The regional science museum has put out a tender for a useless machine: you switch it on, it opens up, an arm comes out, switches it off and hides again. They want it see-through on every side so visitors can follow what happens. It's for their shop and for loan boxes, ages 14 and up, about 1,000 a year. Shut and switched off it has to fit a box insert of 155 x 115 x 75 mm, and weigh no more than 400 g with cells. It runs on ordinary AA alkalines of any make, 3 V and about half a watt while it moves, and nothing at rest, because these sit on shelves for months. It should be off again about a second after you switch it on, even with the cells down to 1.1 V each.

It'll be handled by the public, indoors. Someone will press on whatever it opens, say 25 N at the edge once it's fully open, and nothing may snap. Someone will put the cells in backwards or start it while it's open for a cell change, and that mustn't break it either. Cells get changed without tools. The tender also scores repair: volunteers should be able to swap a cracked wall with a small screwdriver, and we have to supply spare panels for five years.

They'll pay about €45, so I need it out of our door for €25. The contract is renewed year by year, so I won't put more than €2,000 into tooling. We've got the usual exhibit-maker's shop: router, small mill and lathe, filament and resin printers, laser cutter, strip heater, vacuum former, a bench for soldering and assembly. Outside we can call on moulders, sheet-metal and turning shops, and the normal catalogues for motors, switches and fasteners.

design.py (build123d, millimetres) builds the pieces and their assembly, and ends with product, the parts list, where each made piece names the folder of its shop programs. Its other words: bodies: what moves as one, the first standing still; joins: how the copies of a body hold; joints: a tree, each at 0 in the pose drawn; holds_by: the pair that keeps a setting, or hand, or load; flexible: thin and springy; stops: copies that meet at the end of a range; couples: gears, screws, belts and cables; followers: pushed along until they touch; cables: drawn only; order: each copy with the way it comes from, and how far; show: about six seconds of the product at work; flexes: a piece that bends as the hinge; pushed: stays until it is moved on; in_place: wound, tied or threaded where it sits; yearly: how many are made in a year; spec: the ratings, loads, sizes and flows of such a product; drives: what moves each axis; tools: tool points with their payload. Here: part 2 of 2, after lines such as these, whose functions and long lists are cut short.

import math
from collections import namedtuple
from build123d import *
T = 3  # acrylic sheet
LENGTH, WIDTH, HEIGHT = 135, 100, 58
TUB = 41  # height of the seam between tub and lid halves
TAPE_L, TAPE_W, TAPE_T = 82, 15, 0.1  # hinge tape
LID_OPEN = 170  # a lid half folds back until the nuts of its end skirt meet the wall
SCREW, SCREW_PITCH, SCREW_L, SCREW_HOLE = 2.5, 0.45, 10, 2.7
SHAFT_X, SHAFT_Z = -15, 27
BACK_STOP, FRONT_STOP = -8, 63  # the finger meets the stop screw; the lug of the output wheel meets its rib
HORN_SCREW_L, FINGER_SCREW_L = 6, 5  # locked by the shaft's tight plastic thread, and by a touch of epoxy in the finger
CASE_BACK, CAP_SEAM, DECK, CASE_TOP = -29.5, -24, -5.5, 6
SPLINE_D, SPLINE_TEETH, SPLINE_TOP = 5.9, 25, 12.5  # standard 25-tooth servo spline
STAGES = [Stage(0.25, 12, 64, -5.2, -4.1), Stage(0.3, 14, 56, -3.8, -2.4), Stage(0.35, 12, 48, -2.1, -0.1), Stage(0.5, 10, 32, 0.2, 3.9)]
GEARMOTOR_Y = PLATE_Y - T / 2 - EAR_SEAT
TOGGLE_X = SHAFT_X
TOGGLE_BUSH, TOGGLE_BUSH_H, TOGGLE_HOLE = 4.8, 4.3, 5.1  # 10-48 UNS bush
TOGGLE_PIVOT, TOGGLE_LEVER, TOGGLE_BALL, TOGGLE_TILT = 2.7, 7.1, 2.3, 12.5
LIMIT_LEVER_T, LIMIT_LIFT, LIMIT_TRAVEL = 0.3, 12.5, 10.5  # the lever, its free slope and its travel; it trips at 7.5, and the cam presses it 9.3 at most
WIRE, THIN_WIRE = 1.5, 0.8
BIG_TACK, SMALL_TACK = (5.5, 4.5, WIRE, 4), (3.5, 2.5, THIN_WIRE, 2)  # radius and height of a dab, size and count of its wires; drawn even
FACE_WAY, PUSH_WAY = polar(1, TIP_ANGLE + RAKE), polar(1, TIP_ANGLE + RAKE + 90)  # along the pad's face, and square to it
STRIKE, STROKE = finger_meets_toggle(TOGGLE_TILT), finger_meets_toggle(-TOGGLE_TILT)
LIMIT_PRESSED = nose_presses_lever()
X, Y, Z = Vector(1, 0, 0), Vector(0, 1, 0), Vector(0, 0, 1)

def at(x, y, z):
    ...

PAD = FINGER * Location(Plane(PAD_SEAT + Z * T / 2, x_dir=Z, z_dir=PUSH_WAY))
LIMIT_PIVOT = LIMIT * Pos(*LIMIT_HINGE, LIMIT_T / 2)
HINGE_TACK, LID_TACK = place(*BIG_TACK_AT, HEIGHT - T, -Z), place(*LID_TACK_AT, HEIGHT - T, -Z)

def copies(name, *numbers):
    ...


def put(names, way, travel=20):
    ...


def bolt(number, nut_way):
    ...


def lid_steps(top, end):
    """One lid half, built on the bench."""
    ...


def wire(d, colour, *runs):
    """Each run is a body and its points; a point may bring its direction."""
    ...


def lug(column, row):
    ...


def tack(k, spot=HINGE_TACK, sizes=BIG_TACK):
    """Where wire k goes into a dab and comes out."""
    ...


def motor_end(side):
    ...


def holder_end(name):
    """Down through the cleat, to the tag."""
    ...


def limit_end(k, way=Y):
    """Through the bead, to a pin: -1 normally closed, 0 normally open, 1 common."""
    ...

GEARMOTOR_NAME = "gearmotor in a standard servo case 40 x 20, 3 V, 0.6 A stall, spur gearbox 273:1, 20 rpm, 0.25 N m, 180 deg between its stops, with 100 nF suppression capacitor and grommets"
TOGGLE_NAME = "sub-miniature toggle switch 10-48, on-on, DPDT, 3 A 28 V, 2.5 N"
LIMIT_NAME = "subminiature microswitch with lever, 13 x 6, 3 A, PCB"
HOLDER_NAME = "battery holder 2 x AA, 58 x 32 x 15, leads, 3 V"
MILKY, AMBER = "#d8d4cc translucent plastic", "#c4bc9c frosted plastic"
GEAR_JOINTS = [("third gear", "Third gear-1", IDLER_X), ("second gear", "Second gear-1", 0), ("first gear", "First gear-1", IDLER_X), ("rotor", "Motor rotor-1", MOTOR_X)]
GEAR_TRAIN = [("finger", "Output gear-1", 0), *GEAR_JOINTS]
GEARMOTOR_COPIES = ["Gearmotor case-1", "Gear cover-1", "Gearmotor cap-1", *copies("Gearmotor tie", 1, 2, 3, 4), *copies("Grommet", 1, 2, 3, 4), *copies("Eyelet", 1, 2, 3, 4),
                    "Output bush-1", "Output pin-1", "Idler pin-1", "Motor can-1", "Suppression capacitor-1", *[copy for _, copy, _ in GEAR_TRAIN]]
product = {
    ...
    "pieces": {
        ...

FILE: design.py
        "Suppression capacitor": {"bought": GEARMOTOR_NAME, "material": "ceramic", "finish": "#c8862a plastic", "grams": 0.05},
        **{name: {"bought": GEARMOTOR_NAME, "material": "acetal (POM)", "finish": "#e6dcae plastic", "grams": 0.5} for name in ("First gear", "Second gear", "Third gear")},
        "Output gear": {"bought": GEARMOTOR_NAME, "material": "acetal (POM)", "finish": "#e6dcae plastic", "grams": 0.9,
                        "threads": [{"male": False, "d": SCREW, "pitch": SCREW_PITCH, "from": [0, 0, SPLINE_TOP], "to": [0, 0, SPLINE_TOP - HORN_SCREW_L]}]},
        "Horn": {"bought": "round servo horn 18, spline of 25 teeth", "material": "PA6", "finish": "black plastic", "grams": 0.6},
        "Toggle bush": {"bought": TOGGLE_NAME, "material": "brass", "finish": "nickel", "grams": 0.7},
        "Toggle case": {"bought": TOGGLE_NAME, "material": "thermoset plastic", "finish": "#3a4150 plastic", "grams": 1},
        "Toggle terminals": {"bought": TOGGLE_NAME, "material": "brass", "finish": "tinned", "grams": 0.12},
        "Toggle lever": {"bought": TOGGLE_NAME, "material": "brass", "finish": "chrome", "grams": 0.35},
        **{name: {"bought": f"hot-melt glue, EVA resin, {grams} g", "material": "resin", "finish": MILKY, "grams": grams}  # a thermoplastic, laid from a glue gun
           for name, grams in (("Glue collar", 0.4), ("Glue bead", 0.3), ("Wire tack", 0.2), ("Thin wire tack", 0.05))},
        "Limit switch case": {"bought": LIMIT_NAME, "material": "pbt", "finish": "black plastic", "grams": 0.45},
        "Limit switch lever": {"bought": LIMIT_NAME, "material": "stainless steel 301", "finish": "stainless steel", "grams": 0.1},
        "Limit switch terminals": {"bought": LIMIT_NAME, "material": "brass", "finish": "silver-plated", "grams": 0.07},
        "Holder pad": {"bought": "self-adhesive thin nylon hook-and-loop pad 40 x 20 x 0.8", "material": "PA6", "finish": "black plastic", "grams": 0.4},
        "Battery holder": {"bought": HOLDER_NAME, "material": "ABS", "finish": "black plastic", "grams": 7},
        "Battery contacts": {"bought": HOLDER_NAME, "material": "spring steel, nickel plated", "finish": "nickel", "grams": 1.6, "flexible": True},
        "Cell": {"bought": "CELL AA", "finish": "#26262a paint", "grams": 23},
    },
    "bodies": {
        "tub": ["Floor-1"],
        "service half": ["Toggle top-1", "Side skirt-1", "Side skirt-2", "End skirt-1", *copies("Screw", *range(10, 15)), *copies("Nut", *range(10, 15)),
                         "Toggle bush-1", "Toggle case-1", "Toggle terminals-1", "Glue collar-1", "Wire tack-1", "Thin wire tack-1"],
        "flap": ["Flap top-1", "Side skirt-3", "Side skirt-4", "End skirt-2", *copies("Screw", *range(15, 20)), *copies("Nut", *range(15, 20))],
        "finger": ["Finger-1", "Tip pad-1", "Horn-1", "Horn screw-1", "Finger screw-1", "Finger screw-2", "Output gear-1"],
        **{name: [copy] for name, copy, _ in GEAR_JOINTS},
        "toggle": ["Toggle lever-1"],
        "limit lever": ["Limit switch lever-1"],
    },
    "joins": [
        ["Tip pad-1", "Finger-1", "glue"], ["Switch stand-1", "Floor-1", "glue"],  # epoxy: a solvent would craze the laser-cut edges
        ["Nut strip-1", "Motor plate-1", "glue"], ["Nut strip-2", "Motor plate-1", "glue"],  # epoxy too, lined up by waxed nuts on their screws
        ["Holder pad-1", "Floor-1", "glue"], ["Battery holder-1", "Holder pad-1", "glue"],  # its adhesive backs; hook and loop part between them
        ["Cell-1", "Battery holder-1", "snap"], ["Cell-2", "Battery holder-1", "snap"],
        ["Glue collar-1", "Toggle top-1", "glue"], ["Toggle case-1", "Glue collar-1", "glue"],
        ["Wire tack-1", "Toggle top-1", "glue"], ["Thin wire tack-1", "Toggle top-1", "glue"], ["Glue bead-1", "Floor-1", "glue"],
        ["Hinge tape-1", "Motor end wall-1", "glue"], ["Hinge tape-1", "End skirt-1", "glue"],  # the tape's own adhesive
        ["Hinge tape-2", "Flap end wall-1", "glue"], ["Hinge tape-2", "End skirt-2", "glue"],
    ],
    "joints": [
        # The two switches run the finger from 0 to STROKE. Its stops lie just beyond: it meets the front one if it is started with the
        # service half open, and the back one if the cells are reversed. From the front one the toggle brings it home.
        {"name": "finger", "type": "hinge", "on": "tub", "moves": "finger", "at": at(SHAFT_X, GEARMOTOR_Y - CASE_TOP, SHAFT_Z), "axis": list(-Y), "range": [BACK_STOP, FRONT_STOP]},
        *[{"name": name, "type": "hinge", "on": "tub", "moves": name, "at": at(SHAFT_X + x, GEARMOTOR_Y - (STAGES[2 - k].z0 if k < 3 else DECK), SHAFT_Z), "axis": list(-Y)}
          for k, (name, _, x) in enumerate(GEAR_JOINTS)],
        {"name": "flap", "type": "hinge", "on": "tub", "moves": "flap", "at": at(LENGTH / 2 + TAPE_T, 0, TUB), "axis": list(Y), "range": [0, LID_OPEN], "flexes": "Hinge tape-2"},
        {"name": "service half", "type": "hinge", "on": "tub", "moves": "service half", "at": at(-LENGTH / 2 - TAPE_T, 0, TUB), "axis": list(-Y), "range": [0, LID_OPEN],
         "flexes": "Hinge tape-1", "holds_by": "hand"},
        {"name": "toggle", "type": "hinge", "on": "service half", "moves": "toggle", "at": at(TOGGLE_X, 0, HEIGHT - T + TOGGLE_PIVOT), "axis": list(Y), "range": [0, 2 * TOGGLE_TILT],
         "holds_by": ["Toggle lever-1", "Toggle bush-1"]},  # by the over-centre spring in the switch, which isn't drawn
        {"name": "limit lever", "type": "hinge", "on": "tub", "moves": "limit lever", "at": list(LIMIT_PIVOT.position), "axis": list(-Y), "range": [-LIMIT_PRESSED, LIMIT_TRAVEL - LIMIT_PRESSED]},
    ],
    "stops": [
        {"joint": "finger", "at": BACK_STOP, "between": ["Finger-1", "Stop screw-1"]},
        {"joint": "finger", "at": FRONT_STOP, "between": ["Output gear-1", "Gear cover-1"]},
        {"joint": "flap", "at": 0, "between": ["Side skirt-3", "Long wall-1"]},
        {"joint": "service half", "at": 0, "between": ["Side skirt-1", "Long wall-1"]},
    ],
    "couples": [{"follows": fast[0], "drive": slow[0], "ratio": -stage.wheel / stage.pinion, "between": [fast[1], slow[1]]} for slow, fast, stage in zip(GEAR_TRAIN, GEAR_TRAIN[1:], STAGES[::-1])],
    "followers": [
        {"joint": "flap", "between": ["Flap top-1", "Finger-1", "Tip pad-1"], "toward": -1},
        {"joint": "toggle", "between": ["Toggle lever-1", "Tip pad-1"], "pushed": True},
        {"joint": "limit lever", "between": ["Limit switch lever-1", "Finger-1"], "toward": -1},
    ],
    # Peak at stall and speed unloaded, on 3 V. Cells run down to 1.1 V still give 0.16 N m, against the toggle's 0.12 for a tenth of a second.
    "drives": [{"joint": "finger", "by": ["Motor can-1", "Motor rotor-1"], "rated": 0.08, "peak": 0.25, "speed": 120, "brake": False}],
    "tools": [{"on": "Tip pad-1", "at": list((PAD * Pos(0, 0, T)).position), "payload_kg": 0.02}],  # it carries nothing but its share of the flap, and that on the bow
    # Supply: one rail, 3 V from two AA cells in series; 0.15 A running, 0.6 A at stall, none at rest. No board, plug or fuse:
    # a finger that is held draws current until it is freed or the toggle is thrown.
    # Cells: the holder's red and black leads go to the toggle's two lugs nearest the hinge.
    # Motor: driven straight by the toggle (3 A), red and black from its two middle lugs. On: the finger rises.
    # Return: plus runs through the limit switch (normally closed, then common) to one far lug, minus through
    # the jumper to the other, crossed. Off: the finger sinks until it throws the limit switch.
    # Stop: the normally open pin goes to minus, which shorts the motor: the finger coasts 3.5 degrees, and has 11 to the stop screw.
    # Each wire that crosses the hinge is gripped on both sides of it, and has slack for the service half's whole swing.
    "cables": [
        # cells, plus
        wire(WIRE, "red", ("service half", [(*lug(-1, -1), -X), (-23.5, 1, 45), (-27, 7, 47.5), (-32, 12, 50), (-40, 13.5, 51.5), (-49, 10.5, 52.5), (-56, 4, 53), *tack(1)]),
             ("tub", [(-56, -24, 48), (-52, -30, 41), (-49.5, -34, 35), (-49.5, -35.5, 28.5), (-53.5, -34.5, 25), (-59, -31.5, 24), *holder_end("plus")])),
        # cells, minus
        wire(WIRE, "black", ("service half", [(*lug(-1, 1), Y - X), (-22, 7, 44), (-28, 11, 45), (-39, 15, 48.5), (-51, 11, 50), (-58, 4, 52), *tack(0)]),
             ("tub", [(-59, -21.5, 49.5), (-54, -24, 42.5), (-47, -27, 37), (-44, -32, 31), (-47, -37, 25.5), (-54, -39, 24), (-60, -35.5, 23), *holder_end("minus")])),
        # motor
        wire(WIRE, "red", ("service half", [(*lug(0, -1), -X - Y), (-20, -3.5, 43.5), (-26.5, 1.5, 44.5), (-29, 5, 47), (-34, 10, 50), (-42, 10, 52), (-50, 5, 53), *tack(3)]),
             ("tub", [(-53, -24, 51), (-48, -30, 47), (-40, -29, 45), (-34, -21, 44), (-32, -11, 43.5), (-31, 1, 43), (-33, 9, 43), (-39, 21, 44.5), (-47, 28, 41.5), (-54, 33, 36), (-56, 38, 29.5), (-52, 41.5, 25.5), *motor_end(-1)])),
        wire(WIRE, "black", ("service half", [(*lug(0, 1), Y), (-17, 8, 45), (-24, 12, 48.5), (-32, 14.5, 52), (-43, 13, 53.8), (-52, 6, 53.5), *tack(2)]),
             ("tub", [(-54.5, -21, 50), (-49, -24, 44.5), (-42, -21, 41), (-37, -13, 41), (-35, -3, 41), (-35, 7, 41), (-37, 14, 42), (-39, 22, 42), (-40.5, 33, 41.5), (-49, 38.5, 41), (-52, 41, 33.5), *motor_end(1)])),
        # limit switch, common
        wire(THIN_WIRE, "brown", ("service half", [(*lug(1, 1), Y), (-13, 10, 45), (-18, 17, 48), (-28, 20, 51), (-41, 21, 53), (-53, 22.5, 54), *tack(1, LID_TACK, SMALL_TACK)]),
             ("tub", [(-57, 6, 47.5), (-52, 7.5, 38), (-52, -1, 32), (-54, -7, 28), (-57, -8, 19), (-55, -4, 9), (-46, -3, 5), (-34, -3, 5), (-24, -6.5, 4.5), (-15, -10.5, 4), (-7, -9.5, 4.5), *limit_end(1)])),
        # limit switch, normally closed
        wire(THIN_WIRE, "brown", ("service half", [(*lug(-1, -1), Y * 0.6 - X), (-22, 4, 45), (-23, 9, 46), (-25, 15, 47), (-30, 20, 49.5), (-39, 23, 51.5), (-53, 24, 53), *tack(0, LID_TACK, SMALL_TACK)]),
             ("tub", [(-60, 5, 47.5), (-55, 5, 39), (-54, -2, 34), (-55, -9, 30), (-59, -11, 20), (-57, -8, 9), (-47, -7, 5.5), (-35, -7, 6), (-25, -8, 6.5), (-17, -8.5, 6), *limit_end(-1)])),
        # limit switch, normally open: the brake. Gripped at both ends, and slack enough to be laid aside for a change of cells
        wire(THIN_WIRE, "brown", ("tub", [*limit_end(0, -Y)[::-1], (-11.5, -8.5, 7.5), (-19, -8.5, 13), (-26.5, -14, 20.5), (-31.5, -24, 23), (-37, -36, 23), (-45, -43, 21.5),
                                          (-54, -44, 21), (-60.5, -39.5, 21.5), *holder_end("brake")])),
        # jumper
        wire(THIN_WIRE, "black", ("service half", [lug(-1, 1), lug(1, -1)])),
    ],
    "order": [
        {"group": "finger", "steps": [{"put": ["Finger-1"]}, put("Tip pad-1", (PUSH_WAY.X, 0, PUSH_WAY.Y), 10), put("Horn-1", Y, 10), put(copies("Finger screw", 1, 2), Y, 10)]},
        # All wires are soldered on the bench and the motor's direction is tried; the parts then go in wired, as nothing has to be threaded.
        # The horn goes on with the output wheel against its front stop, at the tooth and the pair of holes that come nearest to FRONT_STOP.
        {"group": "drive", "steps": [
            {"put": ["Motor plate-1"]}, put(copies("Nut strip", 1, 2), Y, 10), put("Motor end wall-1", -X), *bolt(1, -Y),
            {"put": GEARMOTOR_COPIES, "path": [[0, -2, 0], [0, 0, 40]]},
            *[step for n in (1, 2, 3, 4) for step in (put(f"Ear nut-{n}", Y, 35), put(f"Ear screw-{n}", -Y))],
            put("@finger", -Y), put("Horn screw-1", -Y)]},
        {"group": "stand", "steps": [{"put": ["Switch stand-1"]}, put("Stop screw-1", Y, 10)]},
        {"group": "service half", "steps": [
            *lid_steps("Toggle top-1", -1),
            {"put": ["Toggle bush-1", "Toggle case-1", "Toggle terminals-1", "Toggle lever-1"], "path": [[0, 0, -TOGGLE_BUSH_H - 0.2], [1, 0, 0], [0, 0, -25]]},
            {"put": ["Glue collar-1"], "in_place": "poured"}]},
        {"group": "flap", "steps": lid_steps("Flap top-1", 1)},
        {"put": ["Floor-1"]},
        put("@stand", Z), put("@drive", Z, 45), *bolt(6, -X),
        # The limit switch is set before the long walls go on: with the finger on the stop screw, it is lifted until its lever
        # bottoms on a 0.25 feeler under the cam, and screwed tight. The bead then locks it.
        put(["Limit switch case-1", "Limit switch terminals-1", "Limit switch lever-1"], -Y), put(copies("Switch screw", 1, 2), -Y),
        {"put": ["Glue bead-1"], "in_place": "poured"},
        put("Flap end wall-1", Z), *bolt(7, X),
        put("Long wall-1", -Y), *bolt(2, -X), *bolt(4, X), *bolt(8, -Y),
        put("Long wall-2", Y), *bolt(3, -X), *bolt(5, X), *bolt(9, Y),
        put("Holder pad-1", Z, 50), put(["Battery holder-1", "Battery contacts-1"], Z, 50),
        put(copies("Cell", 1, 2), Z, 50),  # they really go in last, with the service half folded open
        put("@service half", Z, 30), put("@flap", Z, 30), put("Hinge tape-1", -X, 10), put("Hinge tape-2", X, 10),
        {"put": ["Wire tack-1", "Thin wire tack-1"], "in_place": "poured"},  # with the service half folded open
    ],
    "show": [
        {"move": {"toggle": 2 * TOGGLE_TILT}, "seconds": 0.8},
        {"move": {"finger": STRIKE}, "seconds": 1},
        {"move": {"finger": STROKE, "toggle": 0}, "seconds": 0.3},
        {"move": {"finger": 0}, "seconds": 1},
        {"move": {"service half": 70}, "seconds": 1.5},
        {"move": {"service half": 0}, "seconds": 1.4},
    ],
    "spec": {
        "size": [138.5, 104, 68],
        "grams": 320,
        "volts": 3, "watts": 0.5,
        "loads": [{"joint": "finger", "newton_metres": 0.12}],
    },
}
